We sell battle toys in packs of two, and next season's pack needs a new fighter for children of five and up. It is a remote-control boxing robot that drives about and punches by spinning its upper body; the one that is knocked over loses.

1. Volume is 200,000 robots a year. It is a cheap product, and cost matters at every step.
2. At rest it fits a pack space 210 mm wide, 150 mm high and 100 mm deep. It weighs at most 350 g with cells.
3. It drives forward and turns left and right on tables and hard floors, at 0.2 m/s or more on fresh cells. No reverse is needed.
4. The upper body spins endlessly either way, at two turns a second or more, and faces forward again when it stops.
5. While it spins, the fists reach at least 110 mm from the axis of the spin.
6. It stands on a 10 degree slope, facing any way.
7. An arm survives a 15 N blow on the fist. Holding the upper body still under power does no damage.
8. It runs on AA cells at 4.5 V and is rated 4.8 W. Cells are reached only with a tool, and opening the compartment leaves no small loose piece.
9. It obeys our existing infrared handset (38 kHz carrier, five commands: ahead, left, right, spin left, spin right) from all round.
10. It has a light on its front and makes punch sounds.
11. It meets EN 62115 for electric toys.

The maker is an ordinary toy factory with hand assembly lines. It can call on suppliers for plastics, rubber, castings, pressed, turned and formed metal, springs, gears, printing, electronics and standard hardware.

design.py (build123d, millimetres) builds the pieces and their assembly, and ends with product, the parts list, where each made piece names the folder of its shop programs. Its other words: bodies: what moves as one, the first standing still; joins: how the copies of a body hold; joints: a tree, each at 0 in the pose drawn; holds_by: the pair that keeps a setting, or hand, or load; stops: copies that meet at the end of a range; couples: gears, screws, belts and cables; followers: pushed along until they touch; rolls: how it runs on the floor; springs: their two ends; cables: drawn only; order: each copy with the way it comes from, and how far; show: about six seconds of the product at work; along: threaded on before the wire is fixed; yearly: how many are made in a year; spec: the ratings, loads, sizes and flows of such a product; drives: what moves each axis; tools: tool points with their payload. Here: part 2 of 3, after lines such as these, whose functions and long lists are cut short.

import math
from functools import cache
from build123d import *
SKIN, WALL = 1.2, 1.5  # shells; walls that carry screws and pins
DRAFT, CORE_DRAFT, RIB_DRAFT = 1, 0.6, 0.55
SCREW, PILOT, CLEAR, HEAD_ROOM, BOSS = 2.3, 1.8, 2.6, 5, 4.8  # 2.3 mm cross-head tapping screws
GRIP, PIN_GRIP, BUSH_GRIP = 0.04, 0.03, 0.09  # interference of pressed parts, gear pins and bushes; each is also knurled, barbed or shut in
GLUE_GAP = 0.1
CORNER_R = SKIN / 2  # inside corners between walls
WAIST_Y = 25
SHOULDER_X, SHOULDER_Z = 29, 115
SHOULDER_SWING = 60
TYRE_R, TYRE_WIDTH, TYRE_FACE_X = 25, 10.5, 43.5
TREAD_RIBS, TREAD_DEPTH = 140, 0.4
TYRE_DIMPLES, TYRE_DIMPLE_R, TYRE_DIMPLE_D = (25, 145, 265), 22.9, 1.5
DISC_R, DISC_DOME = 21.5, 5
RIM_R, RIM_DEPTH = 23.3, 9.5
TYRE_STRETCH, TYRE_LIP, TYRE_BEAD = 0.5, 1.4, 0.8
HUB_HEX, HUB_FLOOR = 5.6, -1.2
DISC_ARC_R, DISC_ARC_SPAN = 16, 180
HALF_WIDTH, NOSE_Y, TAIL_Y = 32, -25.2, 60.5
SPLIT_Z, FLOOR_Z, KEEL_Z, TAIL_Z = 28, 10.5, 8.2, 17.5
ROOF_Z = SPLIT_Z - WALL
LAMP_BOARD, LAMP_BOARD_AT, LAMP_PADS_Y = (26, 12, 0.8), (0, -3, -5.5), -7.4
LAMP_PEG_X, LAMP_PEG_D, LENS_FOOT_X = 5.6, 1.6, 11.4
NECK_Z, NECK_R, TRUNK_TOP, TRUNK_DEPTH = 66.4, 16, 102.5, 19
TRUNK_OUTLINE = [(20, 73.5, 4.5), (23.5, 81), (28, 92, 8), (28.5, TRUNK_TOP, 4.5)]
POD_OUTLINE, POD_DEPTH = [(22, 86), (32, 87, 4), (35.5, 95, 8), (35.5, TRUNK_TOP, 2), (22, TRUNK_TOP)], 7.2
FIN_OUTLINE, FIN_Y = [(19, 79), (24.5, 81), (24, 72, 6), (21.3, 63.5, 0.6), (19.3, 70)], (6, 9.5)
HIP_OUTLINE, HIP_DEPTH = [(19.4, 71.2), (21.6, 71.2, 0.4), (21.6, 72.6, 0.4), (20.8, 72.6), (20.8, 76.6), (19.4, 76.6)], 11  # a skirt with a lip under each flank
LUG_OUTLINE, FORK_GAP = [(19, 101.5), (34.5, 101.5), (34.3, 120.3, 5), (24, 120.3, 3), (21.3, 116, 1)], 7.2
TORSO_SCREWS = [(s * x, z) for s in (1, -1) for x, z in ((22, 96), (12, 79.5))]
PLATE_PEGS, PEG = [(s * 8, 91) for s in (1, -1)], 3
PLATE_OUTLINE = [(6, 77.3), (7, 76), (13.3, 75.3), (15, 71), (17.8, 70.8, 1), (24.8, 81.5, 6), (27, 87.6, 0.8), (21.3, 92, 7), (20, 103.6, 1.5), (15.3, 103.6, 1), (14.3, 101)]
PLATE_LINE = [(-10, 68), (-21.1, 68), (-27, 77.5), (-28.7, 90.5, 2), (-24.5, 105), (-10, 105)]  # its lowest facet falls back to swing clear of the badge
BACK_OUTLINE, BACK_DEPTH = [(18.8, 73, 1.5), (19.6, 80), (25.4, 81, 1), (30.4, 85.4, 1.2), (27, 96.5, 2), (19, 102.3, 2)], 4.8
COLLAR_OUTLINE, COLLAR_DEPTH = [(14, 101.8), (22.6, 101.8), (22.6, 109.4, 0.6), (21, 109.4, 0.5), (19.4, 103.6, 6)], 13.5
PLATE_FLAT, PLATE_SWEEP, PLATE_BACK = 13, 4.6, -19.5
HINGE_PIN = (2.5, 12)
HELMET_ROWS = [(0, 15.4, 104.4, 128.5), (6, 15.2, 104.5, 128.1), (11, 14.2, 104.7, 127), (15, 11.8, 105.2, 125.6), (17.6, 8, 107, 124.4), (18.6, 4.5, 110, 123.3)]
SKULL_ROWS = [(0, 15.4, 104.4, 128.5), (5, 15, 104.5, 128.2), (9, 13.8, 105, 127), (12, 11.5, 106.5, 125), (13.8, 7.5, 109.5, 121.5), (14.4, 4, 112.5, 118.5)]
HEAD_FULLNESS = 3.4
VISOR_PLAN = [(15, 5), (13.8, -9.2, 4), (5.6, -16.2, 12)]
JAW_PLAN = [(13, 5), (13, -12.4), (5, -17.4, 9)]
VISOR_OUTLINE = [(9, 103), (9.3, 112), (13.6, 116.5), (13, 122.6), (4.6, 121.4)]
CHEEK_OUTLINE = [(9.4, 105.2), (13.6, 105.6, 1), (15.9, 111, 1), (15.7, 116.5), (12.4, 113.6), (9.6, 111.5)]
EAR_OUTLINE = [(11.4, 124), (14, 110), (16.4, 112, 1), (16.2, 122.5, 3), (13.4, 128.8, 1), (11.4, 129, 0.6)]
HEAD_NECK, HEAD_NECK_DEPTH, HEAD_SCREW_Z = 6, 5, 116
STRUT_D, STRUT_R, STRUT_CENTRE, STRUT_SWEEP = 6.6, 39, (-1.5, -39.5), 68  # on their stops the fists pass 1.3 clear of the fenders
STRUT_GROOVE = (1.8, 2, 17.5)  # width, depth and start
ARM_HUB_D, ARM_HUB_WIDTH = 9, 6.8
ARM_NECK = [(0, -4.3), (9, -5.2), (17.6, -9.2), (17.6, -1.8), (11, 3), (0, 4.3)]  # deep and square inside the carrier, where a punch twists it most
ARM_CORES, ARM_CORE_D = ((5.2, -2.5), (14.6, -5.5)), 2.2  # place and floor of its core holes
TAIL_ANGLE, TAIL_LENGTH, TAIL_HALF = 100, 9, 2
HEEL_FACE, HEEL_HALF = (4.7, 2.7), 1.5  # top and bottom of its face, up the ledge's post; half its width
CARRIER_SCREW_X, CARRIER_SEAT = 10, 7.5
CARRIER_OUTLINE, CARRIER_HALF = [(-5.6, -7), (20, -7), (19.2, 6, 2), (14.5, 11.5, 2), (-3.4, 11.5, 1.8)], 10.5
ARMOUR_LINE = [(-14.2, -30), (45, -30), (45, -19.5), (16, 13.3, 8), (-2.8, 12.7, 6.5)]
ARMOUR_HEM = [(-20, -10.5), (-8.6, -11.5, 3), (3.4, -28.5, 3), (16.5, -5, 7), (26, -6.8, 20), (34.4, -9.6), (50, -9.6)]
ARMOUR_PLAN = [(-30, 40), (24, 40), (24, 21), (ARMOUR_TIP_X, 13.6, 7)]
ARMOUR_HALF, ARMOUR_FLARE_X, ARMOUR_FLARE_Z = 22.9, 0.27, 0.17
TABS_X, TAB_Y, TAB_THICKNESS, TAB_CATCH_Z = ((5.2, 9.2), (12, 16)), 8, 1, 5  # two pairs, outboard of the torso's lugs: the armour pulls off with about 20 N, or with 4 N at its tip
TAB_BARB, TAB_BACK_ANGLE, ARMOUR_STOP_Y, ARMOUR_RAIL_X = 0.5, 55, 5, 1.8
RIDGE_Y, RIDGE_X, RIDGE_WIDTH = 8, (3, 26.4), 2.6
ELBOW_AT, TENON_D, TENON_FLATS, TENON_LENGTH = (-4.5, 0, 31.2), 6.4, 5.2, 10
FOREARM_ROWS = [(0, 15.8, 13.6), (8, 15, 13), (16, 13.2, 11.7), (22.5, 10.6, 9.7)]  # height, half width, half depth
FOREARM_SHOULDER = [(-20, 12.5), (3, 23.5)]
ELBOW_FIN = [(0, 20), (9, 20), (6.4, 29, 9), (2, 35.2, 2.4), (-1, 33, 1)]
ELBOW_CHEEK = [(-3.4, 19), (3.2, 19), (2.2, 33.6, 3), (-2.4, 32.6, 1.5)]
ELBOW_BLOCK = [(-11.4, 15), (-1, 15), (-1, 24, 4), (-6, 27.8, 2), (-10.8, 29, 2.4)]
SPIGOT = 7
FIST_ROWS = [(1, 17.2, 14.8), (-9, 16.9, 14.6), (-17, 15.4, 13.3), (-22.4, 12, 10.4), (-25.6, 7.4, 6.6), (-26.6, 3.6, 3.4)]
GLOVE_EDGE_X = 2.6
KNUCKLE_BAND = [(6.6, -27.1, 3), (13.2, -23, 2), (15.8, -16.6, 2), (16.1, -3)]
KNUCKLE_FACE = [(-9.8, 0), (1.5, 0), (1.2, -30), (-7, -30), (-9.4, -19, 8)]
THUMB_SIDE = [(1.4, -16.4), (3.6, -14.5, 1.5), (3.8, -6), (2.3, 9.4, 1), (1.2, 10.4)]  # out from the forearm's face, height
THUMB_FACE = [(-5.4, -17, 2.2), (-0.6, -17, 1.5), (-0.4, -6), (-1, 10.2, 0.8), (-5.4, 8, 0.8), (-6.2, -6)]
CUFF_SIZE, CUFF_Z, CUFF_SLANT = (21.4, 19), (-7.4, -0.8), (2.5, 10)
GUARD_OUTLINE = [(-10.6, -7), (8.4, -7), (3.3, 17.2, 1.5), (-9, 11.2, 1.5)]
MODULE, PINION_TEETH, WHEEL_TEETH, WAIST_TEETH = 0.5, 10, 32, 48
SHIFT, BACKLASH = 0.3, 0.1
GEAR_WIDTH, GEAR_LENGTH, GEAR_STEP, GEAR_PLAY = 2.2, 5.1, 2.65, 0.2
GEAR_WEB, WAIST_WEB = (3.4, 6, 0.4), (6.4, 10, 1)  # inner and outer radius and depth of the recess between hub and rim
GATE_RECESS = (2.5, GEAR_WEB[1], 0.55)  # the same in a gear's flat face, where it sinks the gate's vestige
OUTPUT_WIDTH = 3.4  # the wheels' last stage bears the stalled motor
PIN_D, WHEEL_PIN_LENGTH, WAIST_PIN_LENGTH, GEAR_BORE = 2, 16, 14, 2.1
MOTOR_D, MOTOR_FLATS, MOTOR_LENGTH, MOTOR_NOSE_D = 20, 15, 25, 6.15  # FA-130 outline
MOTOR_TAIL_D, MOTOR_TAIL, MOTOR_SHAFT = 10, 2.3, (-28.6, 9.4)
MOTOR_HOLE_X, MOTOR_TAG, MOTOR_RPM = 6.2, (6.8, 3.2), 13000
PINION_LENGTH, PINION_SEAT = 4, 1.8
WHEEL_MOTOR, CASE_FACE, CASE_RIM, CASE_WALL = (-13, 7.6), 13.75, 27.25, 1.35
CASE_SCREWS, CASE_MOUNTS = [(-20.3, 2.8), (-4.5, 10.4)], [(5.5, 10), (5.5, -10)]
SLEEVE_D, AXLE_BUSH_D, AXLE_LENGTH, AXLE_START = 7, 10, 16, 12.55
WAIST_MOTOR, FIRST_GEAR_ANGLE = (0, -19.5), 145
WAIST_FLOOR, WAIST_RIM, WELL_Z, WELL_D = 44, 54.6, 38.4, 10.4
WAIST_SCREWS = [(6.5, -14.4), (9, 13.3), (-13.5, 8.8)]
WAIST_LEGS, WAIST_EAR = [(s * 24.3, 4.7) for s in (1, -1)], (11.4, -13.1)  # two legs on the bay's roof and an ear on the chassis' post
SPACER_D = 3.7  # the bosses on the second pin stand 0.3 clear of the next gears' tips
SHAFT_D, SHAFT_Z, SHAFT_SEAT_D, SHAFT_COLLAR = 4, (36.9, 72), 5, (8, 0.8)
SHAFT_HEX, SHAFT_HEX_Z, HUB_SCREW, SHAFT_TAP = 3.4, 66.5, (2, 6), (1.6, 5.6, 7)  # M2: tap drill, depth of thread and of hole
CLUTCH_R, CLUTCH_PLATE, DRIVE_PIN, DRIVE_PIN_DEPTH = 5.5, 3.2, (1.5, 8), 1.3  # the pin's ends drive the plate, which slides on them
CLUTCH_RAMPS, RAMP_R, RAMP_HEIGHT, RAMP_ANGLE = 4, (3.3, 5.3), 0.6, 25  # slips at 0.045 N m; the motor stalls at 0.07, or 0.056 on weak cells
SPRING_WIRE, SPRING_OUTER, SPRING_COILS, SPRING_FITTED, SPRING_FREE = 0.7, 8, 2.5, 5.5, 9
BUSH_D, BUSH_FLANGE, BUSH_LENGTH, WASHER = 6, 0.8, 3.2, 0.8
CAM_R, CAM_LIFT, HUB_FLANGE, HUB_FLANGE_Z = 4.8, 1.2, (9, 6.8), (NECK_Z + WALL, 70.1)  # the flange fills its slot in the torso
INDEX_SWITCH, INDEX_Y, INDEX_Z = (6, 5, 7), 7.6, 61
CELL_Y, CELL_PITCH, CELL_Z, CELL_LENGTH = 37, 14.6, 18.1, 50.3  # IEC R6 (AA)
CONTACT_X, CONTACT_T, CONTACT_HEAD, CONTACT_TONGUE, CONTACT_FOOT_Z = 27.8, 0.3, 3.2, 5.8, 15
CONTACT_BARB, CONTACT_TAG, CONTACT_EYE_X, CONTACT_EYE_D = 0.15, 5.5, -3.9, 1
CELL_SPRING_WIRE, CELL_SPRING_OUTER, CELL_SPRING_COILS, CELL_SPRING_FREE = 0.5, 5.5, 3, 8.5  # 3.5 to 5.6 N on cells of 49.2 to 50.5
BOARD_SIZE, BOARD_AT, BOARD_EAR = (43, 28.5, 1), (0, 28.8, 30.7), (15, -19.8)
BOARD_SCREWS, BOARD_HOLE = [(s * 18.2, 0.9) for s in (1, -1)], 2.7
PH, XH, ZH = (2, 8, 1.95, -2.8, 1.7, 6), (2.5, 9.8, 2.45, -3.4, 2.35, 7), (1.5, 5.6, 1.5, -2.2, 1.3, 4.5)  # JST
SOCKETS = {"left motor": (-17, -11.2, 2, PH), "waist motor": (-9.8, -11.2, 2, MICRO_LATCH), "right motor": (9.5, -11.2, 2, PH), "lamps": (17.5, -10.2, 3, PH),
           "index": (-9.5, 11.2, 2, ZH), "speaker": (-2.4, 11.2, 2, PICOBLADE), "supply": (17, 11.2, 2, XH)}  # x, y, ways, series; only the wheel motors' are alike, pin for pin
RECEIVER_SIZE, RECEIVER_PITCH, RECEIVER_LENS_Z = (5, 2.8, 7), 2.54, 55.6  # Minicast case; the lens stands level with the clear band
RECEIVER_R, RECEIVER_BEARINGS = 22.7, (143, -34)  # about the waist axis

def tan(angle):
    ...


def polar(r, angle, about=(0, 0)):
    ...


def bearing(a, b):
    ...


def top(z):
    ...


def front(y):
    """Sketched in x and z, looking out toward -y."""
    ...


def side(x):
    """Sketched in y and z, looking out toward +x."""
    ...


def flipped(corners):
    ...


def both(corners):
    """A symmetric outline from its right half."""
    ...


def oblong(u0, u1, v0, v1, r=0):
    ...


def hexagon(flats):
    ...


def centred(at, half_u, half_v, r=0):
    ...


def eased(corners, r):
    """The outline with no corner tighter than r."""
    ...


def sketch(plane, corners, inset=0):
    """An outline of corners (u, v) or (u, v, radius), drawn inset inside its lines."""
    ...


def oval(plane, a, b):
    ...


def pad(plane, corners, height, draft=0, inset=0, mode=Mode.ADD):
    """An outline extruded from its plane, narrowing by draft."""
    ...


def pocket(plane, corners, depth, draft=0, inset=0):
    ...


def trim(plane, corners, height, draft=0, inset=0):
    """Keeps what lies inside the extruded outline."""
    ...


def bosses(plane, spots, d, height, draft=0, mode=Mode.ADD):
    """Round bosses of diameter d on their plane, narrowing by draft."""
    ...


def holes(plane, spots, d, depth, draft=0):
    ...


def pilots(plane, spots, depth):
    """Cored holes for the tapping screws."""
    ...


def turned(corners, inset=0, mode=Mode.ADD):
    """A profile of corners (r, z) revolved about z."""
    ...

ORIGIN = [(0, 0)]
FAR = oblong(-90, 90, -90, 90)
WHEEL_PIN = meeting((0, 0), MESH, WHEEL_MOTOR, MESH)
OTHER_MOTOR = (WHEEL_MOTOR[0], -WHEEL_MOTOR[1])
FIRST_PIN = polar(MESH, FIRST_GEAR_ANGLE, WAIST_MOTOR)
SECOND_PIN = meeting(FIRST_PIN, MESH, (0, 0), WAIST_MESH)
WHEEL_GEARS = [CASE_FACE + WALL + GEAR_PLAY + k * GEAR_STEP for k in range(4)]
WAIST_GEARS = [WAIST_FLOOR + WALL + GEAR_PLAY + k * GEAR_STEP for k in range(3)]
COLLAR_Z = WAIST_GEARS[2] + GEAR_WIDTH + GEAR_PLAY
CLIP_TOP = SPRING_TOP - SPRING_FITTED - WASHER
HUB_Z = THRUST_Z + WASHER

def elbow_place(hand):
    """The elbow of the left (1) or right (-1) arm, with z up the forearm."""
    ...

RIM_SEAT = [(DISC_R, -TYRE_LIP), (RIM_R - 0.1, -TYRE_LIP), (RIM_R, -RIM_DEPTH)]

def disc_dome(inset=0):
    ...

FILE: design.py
def make_wheel_disc():
    with BuildPart() as room:
        add(disc_dome(SKIN))
        bosses(top(-12), ORIGIN, 2 * (DISC_R - 1.3) - 0.1, 20, CORE_DRAFT, Mode.INTERSECT)
    with BuildPart() as streak:
        with BuildSketch():
            SlotArc(Edge.make_circle(DISC_ARC_R, start_angle=-DISC_ARC_SPAN / 2, end_angle=DISC_ARC_SPAN / 2), 2.2)
        extrude(amount=DISC_DOME)
        add(disc_dome(-0.4), mode=Mode.INTERSECT)
    with BuildPart() as disc:
        add(disc_dome())
        pocket(top(-TYRE_LIP - SKIN), FAR, -12)
        turned([(DISC_R - 1.3, 0), (DISC_R, 0, 0.4), *RIM_SEAT, (RIM_R - SKIN + 0.1, -RIM_DEPTH), (RIM_R - SKIN - 0.1, -TYRE_LIP - SKIN), (DISC_R - 2, -TYRE_LIP - SKIN), (DISC_R - 2, -1)])
        add(streak.part)
        add(room.part, mode=Mode.SUBTRACT)
        bosses(top(-TYRE_WIDTH + 0.3), ORIGIN, 9, TYRE_WIDTH + 3.5, -DRAFT)  # hub
        holes(top(DISC_DOME + 1), ORIGIN, 7, HUB_FLOOR + WALL - DISC_DOME - 1, 2)
        holes(top(HUB_FLOOR), ORIGIN, CLEAR, WALL)
        pocket(top(HUB_FLOOR), hexagon(HUB_HEX + 0.1), -TYRE_WIDTH, -RIB_DRAFT)
    return disc.part


def make_tyre():
    pitch = 360 / TREAD_RIBS
    tread = [polar(TYRE_R - deep, pitch * (k + at)) for k in range(TREAD_RIBS) for at, deep in ((0, 0), (0.4, 0), (0.7, TREAD_DEPTH))]
    with BuildPart() as tyre:
        pad(top(-0.8), tread, 1.6 - TYRE_WIDTH)
        shoulder = TYRE_R - TREAD_DEPTH - 0.1
        turned([(0, 0), (shoulder, 0, 0.7), (shoulder, -TYRE_WIDTH, 0.7), (0, -TYRE_WIDTH)])
        seat = [(r - TYRE_STRETCH, z) for r, z in RIM_SEAT[1:]]  # moulded 2 % under the rim
        bead = [(RIM_R - TYRE_BEAD, -RIM_DEPTH), (RIM_R - TYRE_BEAD, 0.5 - TYRE_WIDTH), (RIM_R - TYRE_BEAD + 0.3, -TYRE_WIDTH)]  # snaps behind the rim
        turned([(0, 0), (DISC_R, 0), RIM_SEAT[0], *seat, *bead, (0, -TYRE_WIDTH)], mode=Mode.SUBTRACT)
        holes(top(0), [polar(TYRE_DIMPLE_R, a) for a in TYRE_DIMPLES], TYRE_DIMPLE_D, -0.2)
    return tyre.part


# ======================================================================== torso and head
NECK_OUTLINE = both([(NECK_R - 1, NECK_Z, 2), (NECK_R - 0.5, 80)])
HUB_STEM = [(0, CAM_R), (CAM_R + CAM_LIFT - 3.5, 3.5)]  # centre along y and radius of the cam's two arcs


def cam_sketch(plane, play=0):
    """The hub's stem: round, with the index lobe toward +y."""
    (_, big), (reach, small) = HUB_STEM
    lean = math.degrees(math.asin((big - small) / reach))
    a, b = polar(big + play, lean), polar(small + play, lean, (0, reach))
    edges = [Edge.make_three_point_arc((-a[0], a[1]), (0, -big - play), a), Edge.make_line(a, b), Edge.make_three_point_arc(b, (0, reach + small + play), (-b[0], b[1])), Edge.make_line((-b[0], b[1]), (-a[0], a[1]))]
    return plane * Face(Wire(edges))


@cache
def trunk_body(inset, rear):
    """One half of the torso, toward -y from the seam."""
    outline = both(TRUNK_OUTLINE)
    with BuildPart() as neck:
        pad(front(inset), NECK_OUTLINE, 20, DRAFT, inset)
        bosses(top(60), ORIGIN, 2 * (NECK_R - inset), 25, mode=Mode.INTERSECT)
        if rear:
            pocket(side(-20), [(-8.5, 60), (-8.8, 69.5), (-20, 73), (-20, 60)], 40, inset=-inset)
    with BuildPart() as body:
        tiers = [(inset, -inset * tan(DRAFT)), (6 - TRUNK_DEPTH + inset / 3, 0.3), (inset - TRUNK_DEPTH, 3.5 - inset / 2)]
        loft([sketch(front(y), eased(outline, inset + narrower + 1) if inset else outline, inset + narrower) for y, narrower in tiers], ruled=True)
        if inset:
            fillet(body.edges().group_by(Axis.Y)[0], CORNER_R)
        add(neck.part)
        for outline in (POD_OUTLINE, flipped(POD_OUTLINE)):
            with BuildPart() as pod:
                pad(front(inset), eased(outline, inset + 1.3) if inset else outline, POD_DEPTH, 3, inset + 0.1 - inset * tan(3))
                if inset:
                    fillet(pod.edges().group_by(Axis.Y)[0], CORNER_R)
    return body.part


FORK_FLOOR = oblong(COLLAR_OUTLINE[0][0], LUG_OUTLINE[1][0], TRUNK_TOP - 0.9, TRUNK_TOP + 0.1)


def ledge_outline():
    """The post against whose side the arm's heel rests, and the ledge on it that the arm's tail meets at the top of its swing."""
    way = TAIL_ANGLE + SHOULDER_SWING
    face = [polar(r, way, polar(TAIL_HALF, way + 90, (SHOULDER_X, SHOULDER_Z))) for r in (5, 7.5)]
    return [(19.3, TRUNK_TOP - 0.5), (23, TRUNK_TOP - 0.5), *face]


def torso_half(rear):
    flange_x = HUB_FLANGE[0]
    with BuildPart() as half:
        add(trunk_body(0, rear))
        left = (LUG_OUTLINE, ledge_outline(), FORK_FLOOR, COLLAR_OUTLINE, FIN_OUTLINE, HIP_OUTLINE)
        for lug, ledge, floor, collar, fin, hip in (left, map(flipped, left)):
            pad(front(-FORK_GAP / 2), collar, COLLAR_DEPTH - FORK_GAP / 2, 2)
            pad(front(-FORK_GAP / 2), lug, POD_DEPTH - 0.2 - FORK_GAP / 2, 2)
            pad(front(-FORK_GAP / 2), ledge, -FORK_GAP / 2, CORE_DRAFT)
            pad(front(-FORK_GAP / 2), floor, -FORK_GAP / 2, CORE_DRAFT)
            if rear:
                with BuildPart(mode=Mode.PRIVATE) as root:
                    pad(front(-FIN_Y[0]), both(TRUNK_OUTLINE), -FIN_Y[0], CORE_DRAFT, -0.12)
                    trim(front(0), fin, FIN_Y[0])
                add(root.part)
                pad(front(-FIN_Y[0]), fin, FIN_Y[1] - FIN_Y[0], 3)
                pad(front(-FIN_Y[0]), hip, -FIN_Y[0], CORE_DRAFT)
            else:
                pad(front(0), hip, HIP_DEPTH, CORE_DRAFT)
        add(trunk_body(SKIN, rear), mode=Mode.SUBTRACT)
        with BuildPart(mode=Mode.PRIVATE) as inside:  # screw bosses, and the shelf that clamps the hub's flange
            pad(front(0), oblong(-NECK_R, NECK_R, NECK_Z + 1, HUB_FLANGE_Z[1] + 1.4), NECK_R, -RIB_DRAFT)
            pocket(front(0), oblong(-flange_x, flange_x, *HUB_FLANGE_Z), NECK_R, RIB_DRAFT, -0.1)
            for s in (1, -1):
                pocket(front(0), oblong(s * (flange_x + 1.5), s * 20, NECK_Z, HUB_FLANGE_Z[1] + 0.1), NECK_R, RIB_DRAFT)
            bosses(front(0), TORSO_SCREWS, HEAD_ROOM + 2.4 if rear else BOSS, TRUNK_DEPTH, -CORE_DRAFT)
            add(trunk_body(SKIN / 2, rear), mode=Mode.INTERSECT)
        add(inside.part)
        extrude(cam_sketch(top(NECK_Z - 1).rotated((0, 0, 180 * rear)), 0.15), HUB_FLANGE_Z[0] - NECK_Z + 1.5, dir=(0, 0, 1), mode=Mode.SUBTRACT)
        holes(top(HUB_FLANGE_Z[1]), ORIGIN, 8.2, 2)
        pocket(front(0), oblong(-HEAD_NECK - 0.1, HEAD_NECK + 0.1, TRUNK_TOP - 3, TRUNK_TOP + 1), HEAD_NECK_DEPTH + 0.1, DRAFT)
        holes(front(-FORK_GAP / 2), [(s * SHOULDER_X, SHOULDER_Z) for s in (1, -1)], HINGE_PIN[0] + 0.05, (HINGE_PIN[1] - FORK_GAP) / 2 + 0.1)
        bosses(front(1 - TRUNK_DEPTH), PLATE_PEGS, PEG + 2.6, -2)  # sockets for the plate's pegs
        holes(front(-TRUNK_DEPTH), PLATE_PEGS, PEG, -3)
        if rear:
            holes(front(-WALL), TORSO_SCREWS, HEAD_ROOM, TRUNK_DEPTH, -CORE_DRAFT)
            holes(front(0), TORSO_SCREWS, CLEAR, WALL)
        else:
            pilots(front(0), TORSO_SCREWS, 13)
    return half.part


def make_torso_front():
    return torso_half(False)


def make_torso_back():
    return torso_half(True)


@cache
def plate_face(inset=0):
    """The chest's facets: flat across the middle, swept back at the sides."""
    with BuildPart() as body:
        stations = [(-28, PLATE_SWEEP), (-PLATE_FLAT, 0), (PLATE_FLAT, 0), (28, PLATE_SWEEP)]
        loft([sketch(side(x), [(y + back, *rest) for y, *rest in PLATE_LINE], inset) for x, back in stations], ruled=True)
    return body.part


PLATE_ROOM = both([(6, 78.9), (14.5, 77), (16.8, 73.4), (23.3, 82.2), (24.9, 87.2), (19.8, 91.2), (18.6, 99.4)])


def plate_pegs(reach):
    """Two pegs that are cemented into the torso."""
    bosses(front(-TRUNK_DEPTH), PLATE_PEGS, PEG + 0.7, reach, -DRAFT)
    bosses(front(-TRUNK_DEPTH), PLATE_PEGS, PEG - GLUE_GAP, -2.9)


def make_chest_plate():
    with BuildPart() as shoulders:  # raised pads beside the collar
        for outline in (corners := [(13.2, 89, 1), (20, 92), (20.5, 104.5), (13.2, 104.5)], flipped(corners)):
            pad(front(-15), outline, 16, DRAFT)
        add(Pos(0, -0.8, 0) * plate_face(), mode=Mode.INTERSECT)
    with BuildPart() as room:
        pad(front(PLATE_BACK), PLATE_ROOM, 10, 2)
        add(plate_face(SKIN), mode=Mode.INTERSECT)
    with BuildPart() as plate:
        add([plate_face(), shoulders.part])
        trim(front(PLATE_BACK), both(PLATE_OUTLINE), 12, 2, -0.2)
        add(room.part, mode=Mode.SUBTRACT)
        plate_pegs(8.6)
    return plate.part


def make_back_plate():
    with BuildPart() as plate:
        pad(front(PLATE_BACK), both(BACK_OUTLINE), BACK_DEPTH - 1, 2)
        pad(front(PLATE_BACK + 1 - BACK_DEPTH), both(BACK_OUTLINE), 1, 40, (BACK_DEPTH - 1) * tan(2))
        with BuildPart(mode=Mode.SUBTRACT) as room:
            pad(front(PLATE_BACK), eased(both(BACK_OUTLINE), 2.2), BACK_DEPTH - SKIN, 2, SKIN)
            fillet(room.edges().group_by(Axis.Y)[0], CORNER_R)
        plate_pegs(BACK_DEPTH - 0.5)
        holes(front(PLATE_BACK - BACK_DEPTH), TORSO_SCREWS, HEAD_ROOM, -SKIN)  # for the torso's screws
    return plate.part


@cache
def head_body(rear, inset=0):
    """Half of the helmet, lofted toward -y through full ovals."""
    rows, ovals = SKULL_ROWS if rear else HELMET_ROWS, []
    for k, (depth, half, low, high) in enumerate(rows):
        nose = (k / (len(rows) - 1)) ** 1.2
        a, b = half - inset * (1 - 0.5 * nose), (high - low) / 2 - inset * (1 - 0.5 * nose)
        ring = [tuple(size * math.copysign(abs(c) ** (2 / HEAD_FULLNESS), c) for size, c in zip((a, b), polar(1, t - 90))) for t in (q * 90 + t for q in range(4) for t in (0, 5, 20, 45, 70, 85))]
        curve = Edge.make_spline([Vector(round(u, 3), inset * nose - depth, (high + low) / 2 + round(v, 3)) for u, v in ring], periodic=True, parameters=list(range(len(ring) + 1)))
        ovals.append(Face(Wire(curve)))
    with BuildPart() as body:
        loft(ovals)
    return body.part


NECK_FOOT, NECK_GROOVE = TRUNK_TOP - SKIN - 1.7, (TRUNK_TOP - SKIN - 0.05, TRUNK_TOP + 0.05)  # the torso's roof lies in the groove
HEAD_NECK_OUTLINE = both([(HEAD_NECK + 2, NECK_FOOT), (HEAD_NECK + 2, NECK_GROOVE[0]), *((HEAD_NECK, z) for z in NECK_GROOVE), (HEAD_NECK + 1.4, NECK_GROOVE[1]), (HEAD_NECK + 1.4, 107)])
HEAD_NECK_ROOM = both([(HEAD_NECK, NECK_FOOT), (HEAD_NECK, 111)])


def head_half(rear):
    with BuildPart() as crest:
        pad(top(122), both([(9.3, 0), (4.2, -20)] if not rear else [(9.3, 0), (6, -20)]), 10)
        add(head_body(rear, -0.8), mode=Mode.INTERSECT)
    with BuildPart() as half:
        add(head_body(rear))
        if not rear:
            with BuildPart(mode=Mode.PRIVATE) as visor:
                pad(front(-20), both(VISOR_OUTLINE), -12, 2)
                pocket(top(100), both(VISOR_PLAN), 30)
            add(visor.part, mode=Mode.SUBTRACT)
            with BuildPart(mode=Mode.PRIVATE) as jaw:
                pad(front(0), both([(9.8, 104.6), (9.8, 111)]), 19, DRAFT)
                trim(top(100), both(JAW_PLAN), 15)
            with BuildPart(mode=Mode.PRIVATE) as cheeks:
                for outline in (CHEEK_OUTLINE, flipped(CHEEK_OUTLINE)):
                    pad(front(0), outline, 18, DRAFT)
                trim(top(100), both([(18, 0), (18, -7.5, 6), (12.8, -16.4, 2), (8, -17.6)]), 20)
            add([jaw.part, cheeks.part])
            pad(front(0), both([(4.6, 103.3, 0.6), (5.4, 107.5)]), 18.8, DRAFT)  # chin
            pad(front(-14), both([(4.4, 121.5, 0.8), (5, 124.6, 0.8)]), 5.5, 4)  # brow
        add(crest.part)
        for outline in (EAR_OUTLINE, flipped(EAR_OUTLINE)):
            pad(front(0), outline, 4 if rear else 3, 2)
        pad(front(0), HEAD_NECK_OUTLINE, HEAD_NECK_DEPTH, DRAFT)
        add(head_room(rear, SKIN), mode=Mode.SUBTRACT)
        reach = 13 if rear else 15.5
        bosses(front(0), [(0, HEAD_SCREW_Z)], HEAD_ROOM + 2.4 if rear else BOSS, reach + 0.4, -CORE_DRAFT)
        if rear:
            holes(front(-WALL), [(0, HEAD_SCREW_Z)], HEAD_ROOM, 15, -CORE_DRAFT)
            holes(front(0), [(0, HEAD_SCREW_Z)], CLEAR, WALL)
        else:
            pilots(front(0), [(0, HEAD_SCREW_Z)], 13)
    return half.part


@cache
def head_room(rear, inset):
    with BuildPart() as room:
        add(head_body(rear, inset))
        if not rear:
            trim(top(100), both(VISOR_PLAN), 35, inset=inset)
            with BuildPart(mode=Mode.PRIVATE) as jaw:
                pad(front(0), both([(11.6, 106.9), (12.6, 109.6)]), 17, DRAFT)
                trim(top(100), both(JAW_PLAN), 15, inset=inset + 0.2)
            add(jaw.part)
        pad(front(0), HEAD_NECK_ROOM, HEAD_NECK_DEPTH - inset, DRAFT, inset)
    return room.part


def make_head_front():
    return head_half(False)


def make_head_back():
    return head_half(True)


# ======================================================================== arms, about the shoulder hinge
def make_left_arm():
    centre = Axis((STRUT_CENTRE[0], 0, STRUT_CENTRE[1]), (0, 1, 0))
    section = Plane((STRUT_CENTRE[0], 0, STRUT_CENTRE[1] + STRUT_R), (0, 0, -1), (1, 0, 0))
    elbow = Plane(elbow_place(1))
    tail = [polar(r, TAIL_ANGLE, polar(TAIL_HALF, TAIL_ANGLE + way)) for r, way in ((0, -90), (TAIL_LENGTH, -90), (TAIL_LENGTH, 90), (0, 90))]
    post = [(x - SHOULDER_X - FORK_GAP / 2 * tan(CORE_DRAFT), z - SHOULDER_Z) for x, z in ledge_outline()[1:3]]  # its side, at the torso's seam
    heel = [(-3, -2), *(polar(r, bearing(*post), post[0]) for r in HEEL_FACE), (-3.8, -11.2, 1), (5, -4)]
    with BuildPart() as tenon:
        bosses(elbow, ORIGIN, TENON_D - 0.06, -TENON_LENGTH, CORE_DRAFT)
        trim(elbow, oblong(-5, 5, -TENON_FLATS / 2, TENON_FLATS / 2), -TENON_LENGTH)
    with BuildPart() as coring:  # a round-bottomed groove down the back of the strut
        half, floor = STRUT_GROOVE[0] / 2, STRUT_D / 2 - STRUT_GROOVE[1]
        groove = [(floor, STRUT_R - half, half - 0.05), (floor, STRUT_R + half, half - 0.05), (4, STRUT_R + half + 0.1), (4, STRUT_R - half - 0.1)]
        revolve(sketch(Plane((STRUT_CENTRE[0], 0, STRUT_CENTRE[1]), (0, 1, 0), (1, 0, 0)), groove), centre, STRUT_SWEEP + 1)
        pocket(side(STRUT_GROOVE[2]), FAR, -30)
    with BuildPart() as arm:
        revolve(section * Face(Wire.make_circle(STRUT_D / 2)), centre, STRUT_SWEEP)
        add([Solid.make_sphere(STRUT_D / 2 + 0.15, elbow), tenon.part])
        for s in (1, -1):
            bosses(front(0), ORIGIN, ARM_HUB_D, s * ARM_HUB_WIDTH / 2, DRAFT)
            pad(front(0), tail, s * 3, DRAFT)
            pad(front(0), heel, s * HEEL_HALF, CORE_DRAFT)  # bears square on the torso's post
            pad(front(0), ARM_NECK, s * (ARM_HUB_WIDTH / 2 - 0.05), DRAFT)
        bosses(top(-2), [(CARRIER_SCREW_X, 0)], BOSS + 0.2, CARRIER_SEAT + 2)
        add(coring.part, mode=Mode.SUBTRACT)
        for x, floor in ARM_CORES:
            holes(top(5), [(x, 0)], ARM_CORE_D, floor - 5, CORE_DRAFT)
        holes(front(ARM_HUB_WIDTH / 2), ORIGIN, HINGE_PIN[0] + 0.2, ARM_HUB_WIDTH)
        pilots(top(CARRIER_SEAT), [(CARRIER_SCREW_X, 0)], -9)
    return arm.part


def make_right_arm():
    with BuildPart() as arm:
        add(make_left_arm().mirror(Plane.YZ))
    return arm.part


@cache
def carrier_body(inset=0):
    (x0, hem), (x1, _) = CARRIER_OUTLINE[:2]
    with BuildPart() as body:
        pad(front(15), [(x, z - 2 * inset * (z == hem), *r) for x, z, *r in CARRIER_OUTLINE], 30, inset=inset)
        trim(top(hem - 2), oblong(x0 - 5, x1 + 5, -CARRIER_HALF, CARRIER_HALF), 25, 1.5, inset)
    return body.part


def make_shoulder_carrier():
    roof = CARRIER_OUTLINE[-1][1]
    screw = [(CARRIER_SCREW_X, 0)]
    with BuildPart() as ledges:  # the barbs catch under them
        for s in (1, -1):
            for start, end in TABS_X:
                pad(top(TAB_CATCH_Z), oblong(start - 0.5, end + 0.5, s * (TAB_Y + 0.12), s * CARRIER_HALF), roof - TAB_CATCH_Z, -CORE_DRAFT)
        add(carrier_body(SKIN / 2), mode=Mode.INTERSECT)
    with BuildPart() as carrier:
        add(carrier_body())
        add(carrier_body(SKIN), mode=Mode.SUBTRACT)
        pocket(side(-8), both([(POD_DEPTH + 0.7, -9), (POD_DEPTH + 0.3, roof - 2)]), 6.5)  # window over the fork
        pocket(side(16), both([(STRUT_D / 2 + 0.3, -9), (STRUT_D / 2 + 0.05, -1.5, 3)]), 6)  # saddle on the strut
        bosses(top(roof - 1), screw, HEAD_ROOM + 2.6, CARRIER_SEAT - roof + 1)
        add(ledges.part)
        for s in (1, -1):
            for start, end in TABS_X:  # slots for the armour's tabs
                pocket(top(roof), oblong(start - 0.1, end + 0.1, s * (TAB_Y - TAB_THICKNESS - TAB_BARB - 0.1), s * (TAB_Y + 0.05)), -3.8)
        holes(top(roof), screw, HEAD_ROOM, CARRIER_SEAT + WALL - roof)
        holes(top(roof), screw, CLEAR, -5)
    return carrier.part


@cache
def armour_body(inset=0):
    with BuildPart() as body:
        pad(front(45), ARMOUR_LINE, 90, inset=inset)
        for s in (1, -1):
            normal = Vector(ARMOUR_FLARE_X, s, ARMOUR_FLARE_Z).normalized()
            split(bisect_by=Plane(Vector(0, s * ARMOUR_HALF, 0) - normal * inset, z_dir=normal), keep=Keep.BOTTOM)
        fillet([e for e in body.edges() if abs(e.center().Y) > 5 and e.center().Z > -20 and e.center().X < 40], 4.5 - inset)
    return body.part


HEM_REGION = [*ARMOUR_HEM, (50, -45), (-20, -45)]
TAB_OUTLINE = [(TAB_Y + y, TAB_CATCH_Z + z) for y, z in (
    (-TAB_THICKNESS, CARRIER_OUTLINE[-1][1] - TAB_CATCH_Z), (0, CARRIER_OUTLINE[-1][1] - TAB_CATCH_Z), (0, 0.1), (TAB_BARB, 0.1 - TAB_BARB / tan(TAB_BACK_ANGLE)), (TAB_BARB, -0.6), (-0.3, -2), (-0.9, -2))]

def make_shoulder_armour():
    start, end = RIDGE_X
    panels = [oblong(start - 1.4, end + 1.4, -RIDGE_Y - 2, RIDGE_Y + 2, 1), *(oblong(-1.5, 20, s * (RIDGE_Y + 1), s * (RIDGE_Y + 4.2), 1) for s in (1, -1))]
    ridges = [oblong(start, end, s * RIDGE_Y - RIDGE_WIDTH / 2, s * RIDGE_Y + RIDGE_WIDTH / 2, 1) for s in (1, -1)]
    cogs = [oblong(end, end + 2.8, y - 1, y + 1) for y in (-4.8, -1.6, 1.6, 4.8)]
    with BuildPart() as armour:
        add(armour_body())
        for rise, outlines in ((1, panels), (2.8, ridges), (0.7, cogs)):
            with BuildPart(mode=Mode.PRIVATE) as crest:
                for outline in outlines:
                    pad(top(17), outline, -24, -1.5, 0.4)
                trim(front(20), [(x, z, *[1.5] * len(r)) for x, z, *r in ARMOUR_LINE], 40, inset=-rise)
                pocket(front(20), ARMOUR_LINE, 40, inset=1)
            add(crest.part)
        add(armour_body(SKIN), mode=Mode.SUBTRACT)
        pocket(front(45), HEM_REGION, 90)
        trim(top(20), [*ARMOUR_PLAN, *((x, -y, *r) for x, y, *r in reversed(ARMOUR_PLAN))], -60)
        pocket(side(-20), both([(22.5, -14), (22.2, -7.4), (17.5, -7.4), (17.2, -3), (CARRIER_HALF + 0.8, -3), (9.2, 20)]), 21.5)  # clears the torso and the carrier
        roof = CARRIER_OUTLINE[-1][1]
        for s, outline in ((1, TAB_OUTLINE), (-1, flipped(TAB_OUTLINE))):  # rails that seat on the carrier, and four barbed tabs
            pad(top(roof), oblong(ARMOUR_RAIL_X, TABS_X[1][1] - 0.5, s * (TAB_Y - TAB_THICKNESS - 0.4), s * (TAB_Y + TAB_BARB + 0.6)), 0.8)
            for start, end in TABS_X:
                with BuildPart(mode=Mode.PRIVATE) as barbed:
                    pad(side(start), outline, end - start)
                    trim(top(roof), oblong(start, end, -20, 20), TAB_OUTLINE[-1][1] - roof, CORE_DRAFT)
                add(barbed.part)
        with BuildPart(mode=Mode.PRIVATE) as stops:  # ribs that take a push on the tip to the carrier's outer wall
            for s in (1, -1):
                pad(top(roof), centred((22, s * ARMOUR_STOP_Y), 5, 0.6), 3 - roof, RIB_DRAFT)
            add(armour_body(SKIN / 2), mode=Mode.INTERSECT)
            add(carrier_body(-0.1), mode=Mode.SUBTRACT)
        add(stops.part)
    return armour.part


@cache
def forearm_body(inset=0):
    with BuildPart() as body:
        loft([oval(top(z - inset * (z > 20)), a - inset, b - inset) for z, a, b in FOREARM_ROWS])
        pocket(front(20), [*FOREARM_SHOULDER, (-20, 25)], 40, inset=-inset)
    return body.part


def make_forearm():
    socket, seat = [ELBOW_AT[:2]], ELBOW_AT[2] - TENON_LENGTH
    _, a, b = FOREARM_ROWS[0]
    with BuildPart() as bore:
        bosses(top(seat), socket, TENON_D, 18, -CORE_DRAFT)
        trim(top(seat), oblong(-12, 3, -TENON_FLATS / 2 - 0.05, TENON_FLATS / 2 + 0.05), 18, -CORE_DRAFT)
        bosses(top(ELBOW_AT[2] - 3.6), socket, STRUT_D + 0.9, 9, -8)
    with BuildPart() as forearm:
        add(forearm_body())
        for outline, half in ((ELBOW_FIN, 3.4), (ELBOW_CHEEK, 6.2), (ELBOW_BLOCK, 4)):
            with BuildPart(mode=Mode.PRIVATE) as knuckle:
                pad(front(10), outline, 20)
                trim(top(10), oblong(-20, 20, -half - 0.6, half + 0.6), 28, 2)
                fillet([e for e in knuckle.edges() if abs(e.center().Y) > 2 and e.center().Z > outline[0][1]], 0.8)
            add(knuckle.part)
        loft([oval(top(z), a - lean, b - lean) for z, lean in ((0, 0), (-SPIGOT, 0.08))], ruled=True)  # cemented into the fist
        add(forearm_body(SKIN), mode=Mode.SUBTRACT)
        loft([oval(top(z), a - SKIN + lean, b - SKIN + lean) for z, lean in ((0, 0), (-SPIGOT, 0.1))], ruled=True, mode=Mode.SUBTRACT)
        bosses(top(seat - SKIN), socket, TENON_D + 2.6, 3, -DRAFT)
        add(bore.part, mode=Mode.SUBTRACT)
        pocket(top(20.5), oblong(1.6, 6, -1.6, 1.6), 7, 6)  # cored
    return forearm.part


CUFF_FOOT, CUFF_TOP = (top(z).rotated((0, -slant, 0)) for z, slant in zip(CUFF_Z, CUFF_SLANT))


@cache
def fist_body(inset=0):
    def ball(grow, drop):
        return [oval(top(z - drop * (k / 5) ** 1.3), a + grow * (1 - 0.1 * k), b + grow * (1 - 0.1 * k)) for k, (z, a, b) in enumerate(FIST_ROWS)]

    with BuildPart() as shell:  # the back of the glove
        loft(ball(1.4 - inset, 0.6 - inset))
        trim(top(5), oblong(GLOVE_EDGE_X + inset, 30, -30, 30), -40, DRAFT)
    with BuildPart() as band:  # the row of knuckles
        pad(side(-12), both(KNUCKLE_BAND), 16, inset=inset)
        trim(front(20), KNUCKLE_FACE, 40, inset=inset)
    with BuildPart() as body:
        loft(ball(-inset, -inset))
        add([shell.part, band.part])
    return body.part


def make_fist():
    _, a, b = FOREARM_ROWS[0]
    (ca, cb), low = CUFF_SIZE, CUFF_Z[0] - 2
    with BuildPart() as cuff:
        loft([oval(top(low), ca - 1.4, cb - 1.4), oval(top(low + 14), ca + 0.6, cb + 0.6)], ruled=True)
        pocket(CUFF_TOP, FAR, 20)
        pocket(CUFF_FOOT, FAR, -20)
        fillet(cuff.faces().sort_by(Axis.Z)[0].edges(), 0.8)
        with BuildPart(mode=Mode.PRIVATE) as trough:
            loft([oval(top(low), ca - 1.4 - SKIN, cb - 1.4 - SKIN), oval(top(low + 14), ca + 0.6 - SKIN, cb + 0.6 - SKIN)], ruled=True)
            pocket(CUFF_FOOT.offset(SKIN), FAR, -20)
        add(trough.part, mode=Mode.SUBTRACT)
    with BuildPart() as guards:
        loft([oval(top(-7), a + 2, b + 2), oval(top(19), a + 1.3, b + 1.3)], ruled=True)
        trim(front(20), GUARD_OUTLINE, 40)
    with BuildPart() as thumbs:
        pad(side(-6.5), both([(b + out, *rest) for out, *rest in THUMB_SIDE]), 7)
        trim(front(20), THUMB_FACE, 40)
    with BuildPart() as fist:
        add(fist_body())
        pocket(CUFF_FOOT.offset(SKIN + 1), FAR, 20)
        add([cuff.part, guards.part, thumbs.part])
        with BuildPart(mode=Mode.PRIVATE) as room:
            add(fist_body(SKIN))
            loft([oval(top(-SPIGOT), a - 0.7, b - 0.7), oval(top(-30), a - 1.2, b - 1.2)], ruled=True, mode=Mode.INTERSECT)
        add(room.part, mode=Mode.SUBTRACT)
        loft([oval(top(z), a + GLUE_GAP / 2 + 0.012 * z, b + GLUE_GAP / 2 + 0.012 * z) for z in (-SPIGOT, 20)], ruled=True, mode=Mode.SUBTRACT)
    return fist.part


# ======================================================================== gears and gearboxes
def teeth(z, count, width):
    """Involute teeth of 20 degrees; the pinions are shifted out and the wheels in. The first tooth points along x."""
    shift = SHIFT if count == PINION_TEETH else -SHIFT
    pitch_r = MODULE * count / 2
    base_r, tip_r, root_r = pitch_r * math.cos(math.radians(20)), pitch_r + MODULE * (1 + shift), pitch_r - MODULE * (1.25 - shift)
    involute = lambda r: math.sqrt((r / base_r) ** 2 - 1) - math.acos(base_r / r)
    half = lambda r: math.degrees((MODULE * (math.pi / 2 + 2 * shift * tan(20)) - BACKLASH / 2) / (2 * pitch_r) + involute(pitch_r) - involute(max(r, base_r)))
    start, edges = max(base_r, root_r + 0.1), []
    for k in range(count):
        at = 360 * k / count
        rise, fall = ([polar(r, at + way * half(r), (0, 0)) for r in (root_r, start, (start + tip_r) / 2, tip_r)] for way in (-1, 1))
        edges += [Edge.make_line(*rise[:2]), Edge.make_three_point_arc(*rise[1:]), Edge.make_line(rise[3], fall[3]), Edge.make_three_point_arc(*fall[:0:-1]), Edge.make_line(fall[1], fall[0])]
        edges.append(Edge.make_line(fall[0], polar(root_r, at + 360 / count - half(root_r))))
    return extrude(top(z) * Face(Wire(edges)), width, dir=(0, 0, 1))


def meshed(at, count, turn, mate, mate_count):
    """How far the mate is turned so that it meshes with a gear that is turned by turn."""
    way = bearing(at, mate)
    return way + 180 + 180 / mate_count + (way - turn) * count / mate_count


def lead_in(z, d, way):
    """Chamfers the mouth of a bore on the z axis that runs up (1) or down (-1) from z."""
    holes(top(z), ORIGIN, d + 0.6, way * 0.4, 45)


def make_pinion():
    with BuildPart() as pinion:
        teeth(0, PINION_TEETH, PINION_LENGTH)
        holes(top(0), ORIGIN, PIN_D - GRIP, PINION_LENGTH)
        lead_in(0, PIN_D - GRIP, 1)
    return pinion.part


def compound_gear(length):
    with BuildPart() as gear:
        teeth(0, WHEEL_TEETH, GEAR_WIDTH)
        teeth(GEAR_WIDTH, PINION_TEETH, length - GEAR_WIDTH)
        turned(oblong(*GEAR_WEB[:2], GEAR_WIDTH - GEAR_WEB[2], GEAR_WIDTH), mode=Mode.SUBTRACT)
        turned(oblong(*GATE_RECESS[:2], 0, GATE_RECESS[2]), mode=Mode.SUBTRACT)
        holes(top(0), ORIGIN, GEAR_BORE, length)
        lead_in(0, GEAR_BORE, 1)
    return gear.part


def make_compound_gear():
    return compound_gear(GEAR_LENGTH)


def make_long_gear():
    return compound_gear(GEAR_LENGTH + OUTPUT_WIDTH - GEAR_WIDTH)


def make_axle_gear():
    sleeve, end = TYRE_FACE_X - TYRE_WIDTH - WHEEL_GEARS[3], TYRE_FACE_X + HUB_FLOOR - WHEEL_GEARS[3]
    with BuildPart() as gear:
        teeth(0, WHEEL_TEETH, OUTPUT_WIDTH)
        bosses(top(OUTPUT_WIDTH), ORIGIN, SLEEVE_D + 2, 0.3)
        bosses(top(OUTPUT_WIDTH), ORIGIN, SLEEVE_D, sleeve - OUTPUT_WIDTH, RIB_DRAFT)
        pad(top(sleeve), hexagon(HUB_HEX + 0.18), end - sleeve, RIB_DRAFT)
        chamfer(gear.edges().group_by(Axis.Z)[-1], 0.4)
        holes(top(0), ORIGIN, PIN_D - GRIP, AXLE_START + AXLE_LENGTH - WHEEL_GEARS[3])
        pilots(top(end), ORIGIN, GEAR_WIDTH - end)
        lead_in(0, PIN_D - GRIP, 1)
    return gear.part


RAMP_RUN, DRIVE_PIN_Z = RAMP_HEIGHT / tan(RAMP_ANGLE), WAIST_GEARS[2] - DRIVE_PIN_DEPTH


def ramp_planes(r):
    """Across the clutch's ramps, which stand between the ends of the drive pin."""
    return [Plane(Rot(0, 0, 360 * (k + 0.5) / CLUTCH_RAMPS) * Location(side(r))) for k in range(CLUTCH_RAMPS)]


def make_waist_gear():
    inner, outer = RAMP_R
    with BuildPart() as gear:
        teeth(0, WAIST_TEETH, COLLAR_Z - WAIST_GEARS[2])
        turned(oblong(*WAIST_WEB[:2], 0, WAIST_WEB[2]), mode=Mode.SUBTRACT)
        holes(top(0), ORIGIN, SHAFT_SEAT_D + 0.1, 3)
        for plane in ramp_planes(inner - 0.2):
            pocket(plane, both([(RAMP_RUN + 0.15, 0), (0.08, RAMP_HEIGHT + 0.05)]), outer - inner + 0.4)
    return gear.part


def make_clutch_plate():
    (inner, outer), (d, length) = RAMP_R, DRIVE_PIN
    with BuildPart() as plate:
        bosses(top(CLUTCH_PLATE), ORIGIN, 2 * CLUTCH_R, -CLUTCH_PLATE, DRAFT)
        bosses(top(0), ORIGIN, SPRING_OUTER - 2 * SPRING_WIRE - 0.15, -1.2)
        for plane in ramp_planes(inner):
            pad(plane, both([(RAMP_RUN + 0.1, CLUTCH_PLATE), (0.1, CLUTCH_PLATE + RAMP_HEIGHT)]), outer - inner)
        holes(top(-1.2), ORIGIN, SHAFT_D + 0.2, CLUTCH_PLATE + 1.2)
        pocket(top(CLUTCH_PLATE), centred((0, 0), length / 2 + 0.2, d / 2 + 0.08), -DRIVE_PIN_DEPTH - d / 2 - 0.15)  # its ends keep the pin in
    return plate.part


def make_clutch_spring():
    with BuildPart() as spring:
        bosses(top(0), ORIGIN, SPRING_OUTER, SPRING_FITTED)
        holes(top(0), ORIGIN, SPRING_OUTER - 2 * SPRING_WIRE, SPRING_FITTED)
    return spring.part


CLIP_GROOVE = (3.2, CLIP_TOP - 0.6, CLIP_TOP + 0.05)  # for DIN 6799 3.2


def make_waist_shaft():
    (low, high), (groove, g0, g1), r, seat = SHAFT_Z, CLIP_GROOVE, SHAFT_D / 2, SHAFT_SEAT_D / 2
    collar, over, (drill, tapped, drilled) = SHAFT_COLLAR[0] / 2, COLLAR_Z + SHAFT_COLLAR[1], SHAFT_TAP
    with BuildPart() as shaft:
        turned([(0, low), (r - 0.3, low), (r, low + 0.3), (r, g0), (groove / 2, g0), (groove / 2, g1), (r, g1), (r, WAIST_GEARS[2]), (seat, WAIST_GEARS[2]), (seat, COLLAR_Z),
                (collar, COLLAR_Z), (collar, over), (r, over), (r, SHAFT_HEX_Z), (0, SHAFT_HEX_Z)])
        pad(top(SHAFT_HEX_Z), hexagon(SHAFT_HEX), high - SHAFT_HEX_Z)
        holes(top(high), ORIGIN, HUB_SCREW[0], -tapped)
        holes(top(high), ORIGIN, drill, -drilled)
        holes(side(-r), [(0, DRIVE_PIN_Z)], DRIVE_PIN[0], SHAFT_D)
    return shaft.part


def make_bush():
    with BuildPart() as bush:
        turned([(SHAFT_D / 2 + 0.1, -BUSH_LENGTH), (BUSH_D / 2 - 0.3, -BUSH_LENGTH), ((BUSH_D + BUSH_GRIP) / 2, 0.3 - BUSH_LENGTH), ((BUSH_D + BUSH_GRIP) / 2, 0), (4, 0), (4, BUSH_FLANGE), (SHAFT_D / 2 + 0.4, BUSH_FLANGE), (SHAFT_D / 2 + 0.1, BUSH_FLANGE - 0.3)])
    return bush.part


def make_torso_hub():
    (half_x, half_y), (low, high) = HUB_FLANGE, HUB_FLANGE_Z
    with BuildPart() as hub:
        loft([cam_sketch(top(HUB_Z), -CAM_LIFT), cam_sketch(top(HUB_Z + CAM_LIFT), -0.01), cam_sketch(top(low), 0.1)], ruled=True)  # its chamfer pushes the index plunger aside on the way down
        pad(top(low), oblong(-half_x, half_x, -half_y, half_y, 1), high - low, -DRAFT)
        bosses(top(high), ORIGIN, 8, SHAFT_Z[1] + SKIN - high, DRAFT)
        holes(top(HUB_Z), ORIGIN, SHAFT_D + 0.15, SHAFT_HEX_Z + 0.4 - HUB_Z, 0.3)  # it slips on, and a screw draws it down on the shaft's end
        pocket(top(SHAFT_HEX_Z), hexagon(SHAFT_HEX + 0.15), SHAFT_Z[1] - SHAFT_HEX_Z, RIB_DRAFT)
        holes(top(SHAFT_Z[1]), ORIGIN, HUB_SCREW[0] + 0.2, SKIN)
        lead_in(HUB_Z, SHAFT_D + 0.15, 1)
    return hub.part


GEAR_ROOM, PINION_ROOM, WAIST_ROOM = (MODULE * (n + 2 + 2 * x) + 0.9 for n, x in ((WHEEL_TEETH, -SHIFT), (PINION_TEETH, SHIFT), (WAIST_TEETH, -SHIFT)))
WHEEL_LOBES = [((0, 0), GEAR_ROOM), (WHEEL_PIN, GEAR_ROOM), (WHEEL_MOTOR, PINION_ROOM)]
WAIST_LOBES = [((0, 0), WAIST_ROOM), (FIRST_PIN, GEAR_ROOM), (SECOND_PIN, GEAR_ROOM), (WAIST_MOTOR, PINION_ROOM)]


def case_outline(z, height, lobes, screws, draft=0):
    """Walls round the gears, and the screw bosses."""
    for at, room in lobes:
        bosses(top(z), [at], room + 2 * CASE_WALL, height, draft)
    bosses(top(z), screws, BOSS, height, draft)


def motor_seat(z, at):
    """A hole for the motor's nose and two pegs that enter its face."""
    holes(top(z), [at], MOTOR_NOSE_D - GRIP, WALL)
    bosses(top(z), [(at[0] + s * MOTOR_HOLE_X, at[1]) for s in (1, -1)], 1.5, -1.2)


def make_wheel_gear_case():
    floor = CASE_FACE + WALL
    with BuildPart() as case:
        case_outline(CASE_FACE, CASE_RIM - CASE_FACE, WHEEL_LOBES, CASE_SCREWS + CASE_MOUNTS, 0.8)
        pad(top(CASE_FACE), oblong(-23, -5.5, -13.9, 13.9, 7), WALL)
        for at, room in WHEEL_LOBES:
            holes(top(floor), [at], room - 0.1, CASE_RIM - floor, -0.8)
        bosses(top(floor), ORIGIN, 4.3, WHEEL_GEARS[1] - GEAR_PLAY - floor)  # spaces the second gear, and is open toward the first
        pocket(top(floor).rotated((0, 0, bearing((0, 0), WHEEL_PIN))), oblong(0.5, 3, -3, 3), 3)
        bosses(top(CASE_FACE), ORIGIN, 4.4, AXLE_START - 1 - CASE_FACE)
        bosses(top(CASE_FACE), [OTHER_MOTOR], MOTOR_TAIL_D + 2.3, -1.7)
        holes(top(CASE_FACE), [OTHER_MOTOR], MOTOR_TAIL_D + 0.1, -1.7)
        holes(top(CASE_FACE), [OTHER_MOTOR], PIN_D + 1, WALL)  # for the end of the other motor's shaft
        motor_seat(CASE_FACE, WHEEL_MOTOR)
        holes(top(AXLE_START - 0.2), ORIGIN, GEAR_BORE, 8)
        holes(top(CASE_FACE), [WHEEL_PIN], PIN_D - PIN_GRIP, WALL)  # the ring for the other motor's tail backs this pin
        pilots(top(CASE_RIM), CASE_SCREWS + CASE_MOUNTS, floor - CASE_RIM)
    return case.part


def make_wheel_gear_cover():
    outside = CASE_RIM + SKIN
    with BuildPart() as cover:
        case_outline(CASE_RIM, SKIN, WHEEL_LOBES, CASE_SCREWS + CASE_MOUNTS)
        bosses(top(outside), ORIGIN, AXLE_BUSH_D, HALF_WIDTH + 0.6 - outside, DRAFT)
        bosses(top(outside), CASE_MOUNTS, BOSS - 0.1, HALF_WIDTH - SKIN - 0.25 - outside, DRAFT)
        bosses(top(outside), [WHEEL_PIN], 4.4, 2.1)
        holes(top(CASE_RIM), ORIGIN, SLEEVE_D + 0.2, 8, RIB_DRAFT)
        lead_in(CASE_RIM, SLEEVE_D + 0.2, 1)
        holes(top(CASE_RIM), [WHEEL_PIN], PIN_D + 0.05, CASE_FACE + WHEEL_PIN_LENGTH + 0.15 - CASE_RIM)
        holes(top(CASE_RIM), CASE_SCREWS + CASE_MOUNTS, CLEAR + 0.1, 5, DRAFT)
    return cover.part


def make_waist_gear_case():
    floor = WAIST_FLOOR + WALL
    with BuildPart() as case:
        case_outline(WAIST_FLOOR, WAIST_RIM - WAIST_FLOOR, WAIST_LOBES, WAIST_SCREWS, 0.8)
        (ear_x, ear_y), (mx, my) = WAIST_LEGS[0], WAIST_MOTOR
        pad(top(WAIST_FLOOR), oblong(-ear_x - 3, ear_x + 3, ear_y - 3.2, ear_y + 3.2, 2.5), WALL)
        for s in (1, -1):  # ribs that carry the torso's loads out to the legs
            pad(top(floor), oblong(-ear_x - 1, ear_x + 1, ear_y + s * 1.6, ear_y + s * 2.8), 4.4, RIB_DRAFT)
        bosses(top(WAIST_FLOOR), WAIST_LEGS, BOSS + 0.35, SPLIT_Z - WAIST_FLOOR, CORE_DRAFT)
        pad(top(WAIST_FLOOR), oblong(WAIST_EAR[0] - 7, WAIST_EAR[0] + 2.7, WAIST_EAR[1] - 2.7, WAIST_EAR[1] + 9, 2.6), WALL)
        bosses(top(WAIST_FLOOR), [SECOND_PIN], 3.6, -0.8)  # closes the pin's hole; the motor closes the other
        pad(top(WAIST_FLOOR), oblong(mx - 8, mx + 8, my - 2, my + 4, 1.5), WALL)
        bosses(top(WAIST_FLOOR), ORIGIN, WELL_D + 2.8, WELL_Z - WAIST_FLOOR, DRAFT)
        fillet(case.edges(Select.LAST).sort_by(Axis.Z)[-1], CORNER_R)
        bosses(top(WELL_Z), ORIGIN, BUSH_D + 2.6, WALL - BUSH_LENGTH - SKIN, DRAFT)  # closed, to keep the grease in and the wires off the shaft
        fillet(case.edges(Select.LAST).sort_by(Axis.Z)[-1], CORNER_R)
        for at, room in WAIST_LOBES:
            with BuildPart(mode=Mode.SUBTRACT) as lobe:
                bosses(top(floor), [at], room - 0.1, WAIST_RIM - floor, -0.8)
                if at != WAIST_MOTOR:
                    fillet(lobe.edges().sort_by(Axis.Z)[0], CORNER_R)
        with BuildPart(mode=Mode.SUBTRACT) as well:
            bosses(top(WELL_Z + WALL), ORIGIN, WELL_D, floor - WELL_Z - WALL, -DRAFT)
            fillet(well.edges().sort_by(Axis.Z)[0], CORNER_R)
        bosses(top(floor), [SECOND_PIN], SPACER_D, WAIST_GEARS[1] - GEAR_PLAY - floor)
        motor_seat(WAIST_FLOOR, WAIST_MOTOR)
        holes(top(WELL_Z + WALL), ORIGIN, BUSH_D, -BUSH_LENGTH)
        holes(top(WAIST_FLOOR), [FIRST_PIN, SECOND_PIN], PIN_D - PIN_GRIP, 5)
        pilots(top(WAIST_RIM), WAIST_SCREWS, -8)
        pilots(top(SPLIT_Z), WAIST_LEGS, 7.2)
        holes(top(WAIST_FLOOR), [WAIST_EAR], CLEAR, WALL)
        holes(top(floor), WAIST_LEGS, 2.4, SPLIT_Z + 8.7 - floor, CORE_DRAFT)
    return case.part


def make_waist_gear_cover():
    outside, (width, depth, _) = WAIST_RIM + WALL, INDEX_SWITCH
    switch = oblong(-width / 2, width / 2, INDEX_Y, INDEX_Y + depth)
    with BuildPart() as cover:
        case_outline(WAIST_RIM, WALL, WAIST_LOBES, WAIST_SCREWS)
        bosses(top(outside), ORIGIN, BUSH_D + 2.8, BUSH_LENGTH - WALL)
        bosses(top(outside), [FIRST_PIN, SECOND_PIN], 4.4, 3, DRAFT)
        for pin, gear in zip((FIRST_PIN, SECOND_PIN), WAIST_GEARS):
            bosses(top(WAIST_RIM), [pin], SPACER_D if pin == SECOND_PIN else 4.2, gear + GEAR_LENGTH + GEAR_PLAY - WAIST_RIM, DRAFT)
        pad(top(outside), switch, 2.5, inset=-1.1)
        pocket(top(outside), switch, 2.5, inset=GRIP / 2)
        holes(top(WAIST_RIM), ORIGIN, BUSH_D, BUSH_LENGTH)
        holes(top(WAIST_FLOOR + WAIST_PIN_LENGTH + 0.1), [FIRST_PIN, SECOND_PIN], PIN_D + 0.05, -9)
        holes(top(WAIST_RIM), WAIST_SCREWS, CLEAR, WALL)
    return cover.part


# ======================================================================== electrics
CELL_SPRING_FITTED = 2 * CONTACT_X - CELL_LENGTH


def contact_outline(span):
    """x runs down from the bay's roof. The head goes up through the roof until its shoulders land and its barbs catch; a tongue for each cell."""
    head, tongue, length, bridge, catch = (span + CONTACT_HEAD) / 2, CONTACT_TONGUE / 2, ROOF_Z - CONTACT_FOOT_Z, 0.5, -WALL - 0.1
    right = [(head - 0.1, catch - 1.2 if span else -CONTACT_TAG, 0.5), (head + CONTACT_BARB, catch, 0), (head, catch, 0), (head, 0, 0), (span / 2 + tongue, 0, 0), (span / 2 + tongue, length, 1)]
    right += [(span / 2 - tongue, length, 1), (span / 2 - tongue, bridge, 0.5)] if span else []
    return [(v, u, r) for u, v, r in both(right)]


def contact(span):
    with BuildPart() as plate:
        pad(top(0), contact_outline(span), CONTACT_T)
        if not span:
            holes(top(0), [(CONTACT_EYE_X, 0)], CONTACT_EYE_D, CONTACT_T)
    return plate.part


def make_single_contact():
    return contact(0)


def make_double_contact():
    return contact(CELL_PITCH)


def make_cell_spring():
    with BuildPart() as spring:
        bosses(top(0), ORIGIN, CELL_SPRING_OUTER, CELL_SPRING_FITTED)
        holes(top(0), ORIGIN, CELL_SPRING_OUTER - 2 * CELL_SPRING_WIRE, CELL_SPRING_FITTED)
    return spring.part


def socket_pins(name):
    x, y, ways, (pitch, *_) = SOCKETS[name]
    return [(x + (k - (ways - 1) / 2) * pitch, y) for k in range(ways)]


def receiver_pins(angle):
    """Output, minus and plus, on the board."""
    return [polar(k * RECEIVER_PITCH, angle + 90, polar(RECEIVER_R, angle, (0, WAIST_Y - BOARD_AT[1]))) for k in (-1, 0, 1)]


def board_outline():
    """Its ear carries the front receiver."""
    a, b, (ear_x, ear_y) = BOARD_SIZE[0] / 2, BOARD_SIZE[1] / 2, BOARD_EAR
    return [(x, y, 1.5) for x, y in ((-a, -b), (ear_x, -b), (ear_x, ear_y), (a, ear_y), (a, b), (-a, b))]


def make_main_board():
    with BuildPart() as board:
        pad(top(0), board_outline(), BOARD_SIZE[2])
        holes(top(0), BOARD_SCREWS, BOARD_HOLE, BOARD_SIZE[2])
    return board.part


LAMP_OUTLINE = centred((0, 0), LAMP_BOARD[0] / 2, LAMP_BOARD[1] / 2, 1)
LAMP_PADS = [(k * PH[0], LAMP_PADS_Y - LAMP_BOARD_AT[1]) for k in (-1, 0, 1)]
LAMP_HOLES = [(s * LAMP_PEG_X, -LAMP_BOARD_AT[1]) for s in (1, -1)]


def make_lamp_board():
    with BuildPart() as board:
        pad(top(0), LAMP_OUTLINE, LAMP_BOARD[2])
        holes(top(0), LAMP_HOLES, LAMP_PEG_D, LAMP_BOARD[2])
    return board.part
